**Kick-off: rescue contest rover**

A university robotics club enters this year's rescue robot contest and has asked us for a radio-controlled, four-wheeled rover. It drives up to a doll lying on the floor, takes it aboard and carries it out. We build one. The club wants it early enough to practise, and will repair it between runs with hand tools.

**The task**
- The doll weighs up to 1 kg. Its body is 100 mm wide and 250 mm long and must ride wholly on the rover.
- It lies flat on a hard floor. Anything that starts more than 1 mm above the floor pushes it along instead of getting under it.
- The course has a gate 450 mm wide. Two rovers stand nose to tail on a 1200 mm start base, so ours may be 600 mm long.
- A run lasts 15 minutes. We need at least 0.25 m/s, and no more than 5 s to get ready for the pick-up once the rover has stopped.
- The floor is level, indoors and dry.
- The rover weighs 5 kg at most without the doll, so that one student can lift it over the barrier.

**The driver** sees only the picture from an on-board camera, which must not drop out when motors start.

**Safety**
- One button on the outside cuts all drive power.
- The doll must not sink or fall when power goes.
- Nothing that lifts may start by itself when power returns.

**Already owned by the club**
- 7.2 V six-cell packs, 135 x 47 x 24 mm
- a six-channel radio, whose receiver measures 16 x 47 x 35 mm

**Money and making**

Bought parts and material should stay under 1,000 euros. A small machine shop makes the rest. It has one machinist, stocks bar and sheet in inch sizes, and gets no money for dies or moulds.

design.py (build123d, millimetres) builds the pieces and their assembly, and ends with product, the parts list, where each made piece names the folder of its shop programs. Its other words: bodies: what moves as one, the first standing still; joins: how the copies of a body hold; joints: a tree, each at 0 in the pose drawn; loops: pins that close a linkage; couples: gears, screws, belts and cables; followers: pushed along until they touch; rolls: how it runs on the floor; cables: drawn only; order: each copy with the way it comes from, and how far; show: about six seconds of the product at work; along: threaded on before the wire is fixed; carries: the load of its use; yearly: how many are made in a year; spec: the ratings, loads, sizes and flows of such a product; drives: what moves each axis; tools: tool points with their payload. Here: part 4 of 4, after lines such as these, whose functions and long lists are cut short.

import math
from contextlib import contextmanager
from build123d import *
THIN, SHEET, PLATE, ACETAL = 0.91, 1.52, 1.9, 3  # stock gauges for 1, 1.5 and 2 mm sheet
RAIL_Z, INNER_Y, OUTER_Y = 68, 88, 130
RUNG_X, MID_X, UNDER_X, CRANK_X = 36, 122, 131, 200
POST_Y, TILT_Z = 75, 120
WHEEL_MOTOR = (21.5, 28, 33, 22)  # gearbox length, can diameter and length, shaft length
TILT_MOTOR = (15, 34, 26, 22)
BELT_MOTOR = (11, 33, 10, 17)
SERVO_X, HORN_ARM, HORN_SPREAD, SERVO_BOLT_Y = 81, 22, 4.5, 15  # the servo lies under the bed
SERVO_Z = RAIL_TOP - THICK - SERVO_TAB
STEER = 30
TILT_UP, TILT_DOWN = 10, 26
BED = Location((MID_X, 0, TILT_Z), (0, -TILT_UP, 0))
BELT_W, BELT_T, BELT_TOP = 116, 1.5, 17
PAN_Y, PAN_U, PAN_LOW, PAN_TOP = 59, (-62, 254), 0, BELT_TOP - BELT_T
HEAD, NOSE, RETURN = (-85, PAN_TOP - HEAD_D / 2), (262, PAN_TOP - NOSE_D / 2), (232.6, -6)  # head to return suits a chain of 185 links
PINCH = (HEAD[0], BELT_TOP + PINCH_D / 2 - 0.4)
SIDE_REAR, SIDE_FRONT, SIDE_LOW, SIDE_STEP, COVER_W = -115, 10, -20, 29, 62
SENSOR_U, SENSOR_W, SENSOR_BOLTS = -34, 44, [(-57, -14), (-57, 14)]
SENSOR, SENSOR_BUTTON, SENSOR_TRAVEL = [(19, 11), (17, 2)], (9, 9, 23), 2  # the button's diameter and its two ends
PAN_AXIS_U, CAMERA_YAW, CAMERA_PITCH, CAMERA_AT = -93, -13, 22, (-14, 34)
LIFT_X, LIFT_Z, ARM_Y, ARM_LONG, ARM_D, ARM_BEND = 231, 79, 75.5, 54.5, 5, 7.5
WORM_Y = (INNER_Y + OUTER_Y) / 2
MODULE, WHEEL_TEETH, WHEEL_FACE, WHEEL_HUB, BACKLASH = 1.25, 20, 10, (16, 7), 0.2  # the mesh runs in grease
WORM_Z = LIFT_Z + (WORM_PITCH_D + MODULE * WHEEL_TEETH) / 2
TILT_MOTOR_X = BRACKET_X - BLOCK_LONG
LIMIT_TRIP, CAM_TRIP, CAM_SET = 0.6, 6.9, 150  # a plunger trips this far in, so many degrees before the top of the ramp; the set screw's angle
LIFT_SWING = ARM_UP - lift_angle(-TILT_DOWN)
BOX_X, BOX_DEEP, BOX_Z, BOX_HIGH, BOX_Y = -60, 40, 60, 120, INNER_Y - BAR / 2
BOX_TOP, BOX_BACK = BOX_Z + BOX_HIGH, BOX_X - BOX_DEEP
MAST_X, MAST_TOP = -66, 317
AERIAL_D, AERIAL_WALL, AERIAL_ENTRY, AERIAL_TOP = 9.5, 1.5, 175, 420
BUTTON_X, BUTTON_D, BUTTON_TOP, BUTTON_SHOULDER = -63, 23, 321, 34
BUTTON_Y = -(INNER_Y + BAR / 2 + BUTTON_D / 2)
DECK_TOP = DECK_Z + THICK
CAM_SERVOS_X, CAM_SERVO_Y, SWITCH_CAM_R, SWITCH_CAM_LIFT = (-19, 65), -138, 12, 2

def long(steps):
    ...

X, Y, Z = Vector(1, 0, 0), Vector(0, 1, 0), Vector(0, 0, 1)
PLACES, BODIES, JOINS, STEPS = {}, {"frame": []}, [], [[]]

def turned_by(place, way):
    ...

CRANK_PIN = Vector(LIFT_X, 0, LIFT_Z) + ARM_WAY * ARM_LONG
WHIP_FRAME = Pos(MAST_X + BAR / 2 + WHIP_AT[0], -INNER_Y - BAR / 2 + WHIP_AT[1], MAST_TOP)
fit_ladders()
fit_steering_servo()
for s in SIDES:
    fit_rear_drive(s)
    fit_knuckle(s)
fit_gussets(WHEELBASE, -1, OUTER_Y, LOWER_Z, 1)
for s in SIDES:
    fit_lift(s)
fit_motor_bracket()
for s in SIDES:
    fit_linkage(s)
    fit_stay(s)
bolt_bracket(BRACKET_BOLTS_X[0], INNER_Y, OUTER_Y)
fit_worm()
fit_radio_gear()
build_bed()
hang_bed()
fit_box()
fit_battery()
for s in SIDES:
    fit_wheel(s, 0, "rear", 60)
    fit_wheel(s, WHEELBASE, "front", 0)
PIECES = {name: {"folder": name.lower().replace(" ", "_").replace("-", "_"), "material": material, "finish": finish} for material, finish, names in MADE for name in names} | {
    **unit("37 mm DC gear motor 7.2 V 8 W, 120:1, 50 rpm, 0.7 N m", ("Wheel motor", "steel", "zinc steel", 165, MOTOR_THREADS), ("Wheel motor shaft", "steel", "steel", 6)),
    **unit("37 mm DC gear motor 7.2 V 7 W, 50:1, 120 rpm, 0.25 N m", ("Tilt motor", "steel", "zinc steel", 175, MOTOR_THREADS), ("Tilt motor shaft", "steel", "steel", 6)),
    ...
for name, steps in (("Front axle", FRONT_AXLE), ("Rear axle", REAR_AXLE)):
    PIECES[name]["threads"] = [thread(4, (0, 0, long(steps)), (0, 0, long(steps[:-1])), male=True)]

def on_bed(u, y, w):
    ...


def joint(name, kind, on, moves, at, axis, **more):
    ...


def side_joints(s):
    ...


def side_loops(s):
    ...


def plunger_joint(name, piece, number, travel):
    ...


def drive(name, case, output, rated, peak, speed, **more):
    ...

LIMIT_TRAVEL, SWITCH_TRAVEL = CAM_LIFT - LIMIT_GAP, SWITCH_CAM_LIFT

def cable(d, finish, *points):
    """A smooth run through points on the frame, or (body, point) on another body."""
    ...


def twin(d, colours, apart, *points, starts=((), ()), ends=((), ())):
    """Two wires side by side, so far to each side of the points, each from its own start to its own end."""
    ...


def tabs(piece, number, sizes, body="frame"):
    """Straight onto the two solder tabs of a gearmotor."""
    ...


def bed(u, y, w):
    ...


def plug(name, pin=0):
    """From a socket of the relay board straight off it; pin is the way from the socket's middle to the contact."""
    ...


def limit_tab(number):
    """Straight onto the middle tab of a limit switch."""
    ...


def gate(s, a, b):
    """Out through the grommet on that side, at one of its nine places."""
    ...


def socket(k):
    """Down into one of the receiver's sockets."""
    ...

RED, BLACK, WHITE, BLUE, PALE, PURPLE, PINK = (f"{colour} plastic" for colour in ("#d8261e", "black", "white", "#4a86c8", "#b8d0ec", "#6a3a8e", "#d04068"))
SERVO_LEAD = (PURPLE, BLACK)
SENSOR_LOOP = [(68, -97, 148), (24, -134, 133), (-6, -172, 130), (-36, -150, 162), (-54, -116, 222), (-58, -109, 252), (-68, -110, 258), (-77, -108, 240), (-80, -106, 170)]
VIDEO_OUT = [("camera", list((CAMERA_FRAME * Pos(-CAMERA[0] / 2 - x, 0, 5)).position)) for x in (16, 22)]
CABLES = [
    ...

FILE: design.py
    *[cable(1.8, colour, *plug("stop", x / 2), (-92, 40, 142 + x / 2), (-92, -55, 130 + x / 2), *gate(-1, -1, x // 4), (-84, -102, 150), (-72 + x / 2, -101, 205), *[(BUTTON_X + x, BUTTON_Y, BUTTON_TOP - z) for z in (70, 55)]) for colour, x in ((RED, 4), (BLACK, -4))],
    *twin(2, (RED, RED), (1, 0, 0), (-72, 4, 77), (-82, -2, 84), (-90, -24, 94), (-88, -62, 116), *gate(-1, 1, -1), (-68, -103, 128), (-54, -97, 134), (-50, -70, 126), (-50, 0, 138), (-48, 50, 124), (-50, 70, 84), (-38, 74, 56), (-16, 78, 50),
          ends=tabs("Wheel motor", 2, WHEEL_MOTOR)),
    *twin(2, (RED, RED), (1, 0, 0), (-72, 4, 84), (-84, -2, 90), (-94, -24, 100), (-92, -62, 118), *gate(-1, 0, -1), (-84, -112, 108), (-76, -112, 66), (-44, -92, 50), (-18, -80, 50), ends=tabs("Wheel motor", 1, WHEEL_MOTOR)[::-1]),
    cable(2.2, WHITE, *[bed(SENSOR_U + 5, -y, SENSOR_W - 2) for y in (9.3, 14)], bed(-16, -20, 41), bed(-10, -32, 40), bed(-9, -62, 42), *SENSOR_LOOP, *gate(-1, 0, 1)[::-1], *plug("sensor", 2.5)[::-1]),
    cable(1.6, BLUE, *[bed(SENSOR_U + 5, -y, SENSOR_W + 2) for y in (9.3, 14)], bed(-15, -19, 44), bed(-7, -31, 42), bed(-7, -62, 44), *[(x - 1.4, y, z + 1.4) for x, y, z in SENSOR_LOOP], *gate(-1, 1, 1)[::-1], *plug("sensor", -2.5)[::-1]),
    *twin(1.5, (BLUE, BLUE), (0, 0, 0.8), *gate(-1, 1, 0), (-70, -106, 134), (-50, -104, 140), (-26, -88, 118), (-6, -86, 100), (14, -100, 114),
          starts=[plug("belt motor", pin) for pin in (-1.25, 1.25)], ends=tabs("Belt motor", 1, BELT_MOTOR, "bed")),
    *twin(1.6, (PALE, PALE), (0, 0.8, 0), *gate(1, 1, 1), (-66, 102, 138), (-48, 96, 136), (-38, 72, 112), (-34, 52, 90), (-27, 36, 108), (-20, 30, 145),
          bed(-108, 26, 68), bed(-80, 30, 70), bed(-48, 62, 78), (76, 82, 158), (98, 86, 128), (110, 100, 106), (128, 109, 106), starts=[plug("tilt motor", pin) for pin in (-3.96, 3.96)], ends=tabs("Tilt motor", 1, TILT_MOTOR)),
    *[cable(1.8, BLUE, *plug("limits"), (-90, 50, 146 + 2 * a), *gate(1, a, 0), (-78 + 3 * a, 104, 112), (-68, 103 + 2 * a, 80), *[(x, 103 + 2 * a, RAIL_Z) for x in (-50, RUNG_X, UNDER_X)], *way, *limit_tab(a + 1))
      for a, way in enumerate(([(160, 100, 66), (192, 100, 54)], [(160, 102, 62), (196, 101, 48), (228, 100, 41)]))],
    *[cable(1.8, PURPLE, *[tuple((place * Pos(x, -8)).position) for x in (28, 34)], *way, (-62, -112, 122), *gate(-1, a, 0)[::-1], (-90, -66, 132), *plug(name)[::-1])
      for place, name, a, way in zip(PLACES["Microswitch"], ("tilt switches", "belt switch", "tilt switches"), (0, -1, 0),
                                     ([(-10, -94, 124), (-40, -100, 120)], [(24, -96, 112), (-10, -98, 110), (-40, -106, 112)], [(-10, -94, 130), (-40, -100, 122)]))],
    cable(2, PURPLE, *plug("receiver"), *gate(-1, 0, 0), (-74, -110, 146), (-54, -104, 152), (-42, -82, 148), *socket(0)),
    *[cable(1.8, PURPLE, start, (start[0] - 4, start[1] - 2, 93), (-88, start[1] - 12, 102), (-88, -64, 126), *gate(-1, 1, b), (-70, -104, 142 + 2 * b), (-52, -100, 146 + 2 * b), (-38, -80, 143), *socket(k)) for start, b, k in (((-73, 10, 92), 0, 1), ((-69, -36, 87), 1, 2))],
    *twin(1.3, SERVO_LEAD, (0.7, 0, 0), (CAM_SERVOS_X[0], CAM_SERVO_Y - 10, 83), (-19, -156, 84), (-34, -162, 88), (-52, -140, 98), (-52, -104, 112), (-40, -84, 136), *socket(3)),
    *twin(1.3, SERVO_LEAD, (0.7, 0, 0), (CAM_SERVOS_X[1], CAM_SERVO_Y - 10, 83), (63, -156, 84), (48, -162, 88), (10, -150, 91), (2, -100, 90), (-12, -86, 104), (-26, -82, 136), *socket(4)),

    *twin(1.3, SERVO_LEAD, (0.7, 0, 0), (SERVO_X, -10, 48), (SERVO_X + 4, -24, 50), (106, -62, 66), (110, -82, 80), (92, -92, 79), (56, -84, 86), (10, -78, 86), (-14, -78, 108), (-20, -76, 136), *socket(5)),
    *twin(1.1, SERVO_LEAD, (0.6, 0, 0), *[bed(PAN_AXIS_U, y, COVER_W - 10) for y in (-5.75, -12)], bed(-112, -22, 52), (-12, -24, 138), (-8, -36, 106), (-10, -52, 100), (-16, -62, 134), (-30, -66, 146), *socket(6)),
    cable(3, BLACK, *[tuple((WHIP_FRAME * Pos(0, 0, z)).position) for z in (-12, -24)], (-62, -81, 250), (-68, -72, 226), (-82, -44, 226), (-86, -4, 226), (-82, 8, 218), (-82, 8, BOX_TOP + 30)),
    cable(3, "grey plastic", *VIDEO_OUT, (-50, 22, 232), (-70, 40, 236), (-96, 38, 230), (-110, 20, 214), (-112, 26, 194), (-106, 44, 202), (-88, 46, 208), (-76, 32, 202), (-76, 24, 202), (-76, 17, 202)),
    cable(1.4, RED, (-98, 56, 196), (-98, 52, 194), (-94, 51, 185), (-93, 47, BOX_TOP + 2)),
    cable(1.4, RED, (-93, 33, BOX_TOP + 2), (-92, 28, 186), (-86, 32, 196), (-81, 42, 195), (-81, 44, BOX_TOP + 9)),
    cable(1.4, BLACK, (-94, 56, 200), (-92, 48, 200), (-80, 44, 198), (-77, 44, BOX_TOP + 9)),
    *twin(1.4, (RED, BLACK), (2, 0, 0), (-79, 29, 185), (-79, 23, 186), (-79, 17, 187)),
    cable(1, "#8a5ac0 plastic", (-32, -24, 118), (-34, -10, 120), (-46, 40, 156), (-52, 80, 172), *[(MAST_X + x, BOX_Y + AERIAL_D / 2, z) for x, z in ((9, AERIAL_ENTRY), (3, AERIAL_ENTRY), (0, AERIAL_ENTRY + 6), (0, AERIAL_ENTRY + 14), (0, 300), (0, AERIAL_TOP - 12), (0, AERIAL_TOP + 1))],
          (-68, 80, 426), (-80, 46, 408), (-85, 38, 365), (-80, 46, 308), (-75, 67, 322)),
]

product = {
    "name": "Rescue contest rover with tilting conveyor",
    "yearly": 1,
    "pieces": PIECES,
    "bodies": BODIES,
    "joins": JOINS,
    "joints": [
        joint("steering", "hinge", "frame", "steering horn", (SERVO_X, 0, SERVO_Z + 8), Z, range=[-STEER, STEER]),
        *side_joints(-1), *side_joints(1),
        joint("lift", "hinge", "frame", "lift crank", (LIFT_X, WORM_Y, LIFT_Z), Y, range=[0, round(LIFT_SWING, 1)]),
        joint("worm", "hinge", "frame", "worm", (TILT_MOTOR_X, WORM_Y, WORM_Z), X),
        joint("tilt", "hinge", "frame", "bed", (MID_X, 0, TILT_Z), Y),
        joint("belt", "hinge", "bed", "head roller", on_bed(HEAD[0], 0, HEAD[1]), Y),
        joint("nose roller", "hinge", "bed", "nose roller", on_bed(NOSE[0], 0, NOSE[1]), Y),
        joint("return roller", "hinge", "bed", "return roller", on_bed(RETURN[0], 0, RETURN[1]), Y),
        joint("pinch wheels", "hinge", "bed", "pinch wheels", on_bed(PINCH[0], 0, PINCH[1]), Y),
        joint("camera pan", "hinge", "bed", "camera", on_bed(PAN_AXIS_U, 0, COVER_W + 8), turned_by(BED, Z), range=[-45 - CAMERA_YAW, 45 - CAMERA_YAW]),
        *[joint(f"{name} cam", "hinge", "frame", f"{name} cam", (x, CAM_SERVO_Y, DECK_TOP + 8), Z, range=[-45, 45]) for name, x in zip(("tilt", "belt"), CAM_SERVOS_X)],
        plunger_joint("tilt plunger", "Microswitch plunger", 1, [-SWITCH_TRAVEL, 0]),
        plunger_joint("belt plunger", "Microswitch plunger", 2, [-SWITCH_TRAVEL, 0]),
        plunger_joint("raise plunger", "Microswitch plunger", 3, [-SWITCH_TRAVEL, 0]),
        plunger_joint("upper limit plunger", "Limit plunger", 1, [LIMIT_TRIP - LIMIT_TRAVEL, LIMIT_TRIP]),
        plunger_joint("lower limit plunger", "Limit plunger", 2, [-LIMIT_TRAVEL, 0]),
        joint("load sensor", "slide", "bed", "sensor button", on_bed(SENSOR_U + long(SENSOR), 0, SENSOR_W), turned_by(BED, X), range=[-SENSOR_TRAVEL, 0], holds_by="load"),
        joint("stop button", "slide", "frame", "stop cap", (BUTTON_X, BUTTON_Y, BUTTON_TOP - 10), Z, range=[-3, 0], holds_by=["Stop button-1", "Stop cap-1"]),
    ],
    "loops": [
        *side_loops(-1), *side_loops(1),
        {"type": "slot", "between": ["bed", "lift crank"], "at": list(CRANK_PIN + Y * (PAN_Y + SHEET / 2)), "axis": list(Y), "along": list(turned_by(BED, X))},
    ],
    "couples": [
        {"follows": "worm", "drive": "lift", "ratio": -WHEEL_TEETH, "between": ["Worm-1", "Worm wheel-1"]},
        {"follows": "nose roller", "drive": "belt", "between": ["Nose roller-1", "Roller sleeve-1"], "belt": "Belt-1"},
        {"follows": "return roller", "drive": "belt", "between": ["Return sprocket-1", "Head sprocket-1"], "belt": "Drive chain-1"},
        {"follows": "pinch wheels", "drive": "belt", "between": ["Pinch ring-1", "Roller sleeve-1"], "belt": "Belt-1", "crossed": True},
    ],
    "followers": [
        {"joint": "tilt plunger", "between": ["Microswitch plunger-1", "Switch cam-1"], "toward": 1},
        {"joint": "belt plunger", "between": ["Microswitch plunger-2", "Switch cam-2"], "toward": 1},
        {"joint": "raise plunger", "between": ["Microswitch plunger-3", "Switch cam-3"], "toward": 1},
        {"joint": "upper limit plunger", "between": ["Limit plunger-1", "Limit cam-1"], "toward": 1},
        {"joint": "lower limit plunger", "between": ["Limit plunger-2", "Limit cam-1"], "toward": 1},
    ],
    "rolls": {"along": [1, 0, 0], "wheels": [["rear right wheel", "Tyre-1"], ["front right wheel", "Tyre-2"], ["rear left wheel", "Tyre-3"], ["front left wheel", "Tyre-4"]]},
    "drives": [
        drive("rear right wheel", "Wheel motor-1", "Wheel motor shaft-1", 0.7, 2, 300),
        drive("rear left wheel", "Wheel motor-2", "Wheel motor shaft-2", 0.7, 2, 300),
        drive("steering", "Servo-1", "Servo output-1", 0.3, 0.4, 300),
        drive("lift", "Tilt motor-1", "Tilt motor shaft-1", 1.4, 2.8, 36),  # through 20:1: 0.25 N m at 28% when dry, 0.32 at the current limit at 44% in grease; the worm locks itself
        drive("belt", "Belt motor-1", "Belt motor shaft-1", 0.35, 0.8, 180),
        drive("camera pan", "Micro servo-1", "Micro servo output-1", 0.1, 0.15, 400),
        drive("tilt cam", "Servo-2", "Servo output-2", 0.3, 0.4, 300),
        drive("belt cam", "Servo-3", "Servo output-3", 0.3, 0.4, 300),
    ],
    "tools": [{"on": "Slider pan-1", "at": on_bed(130, 0, BELT_TOP), "payload_kg": 1}],
    "carries": [{"on": ["Slider pan-1"], "newtons": 10}],
    "cables": CABLES,
    # Plain nuts and screws in metal go in with medium threadlocker, the rods lock in their nylon sockets, and M3 through the square tube is drawn to 0.4 N m only
    "order": STEPS[0],
    "show": [
        {"move": {"roll": 150, "steering": 22, "camera pan": 45}, "seconds": 1},
        {"move": {"roll": 260, "steering": -22, "camera pan": -20}, "seconds": 1},
        {"move": {"steering": 0, "camera pan": -CAMERA_YAW, "tilt cam": -45}, "seconds": 0.5},
        {"move": {"lift": round(LIFT_SWING, 1)}, "seconds": 1.5},
        {"move": {"roll": 410, "belt": -583, "tilt cam": 0}, "seconds": 1.5, "steady": True},
        {"move": {"tilt cam": 45}, "seconds": 0.3},
        {"move": {"lift": 0}, "seconds": 1.5},
        {"move": {"roll": 0, "camera pan": 0, "tilt cam": 0, "belt cam": -45}, "seconds": 1},
    ],
    "spec": {
        "grams": 3600, "size": [536, 404, 420], "volts": 7.2, "watts": 22, "run_hours": 0.25,
        "work": [
            {"drive": "lift", "by": "motor", "out": "tilt", "travel": TILT_UP + TILT_DOWN, "newtons": 1400, "rated": 1400},
            {"drive": "steering", "by": "motor", "out": "left kingpin", "travel": 44, "newtons": 200, "rated": 300},
        ],
    },
}
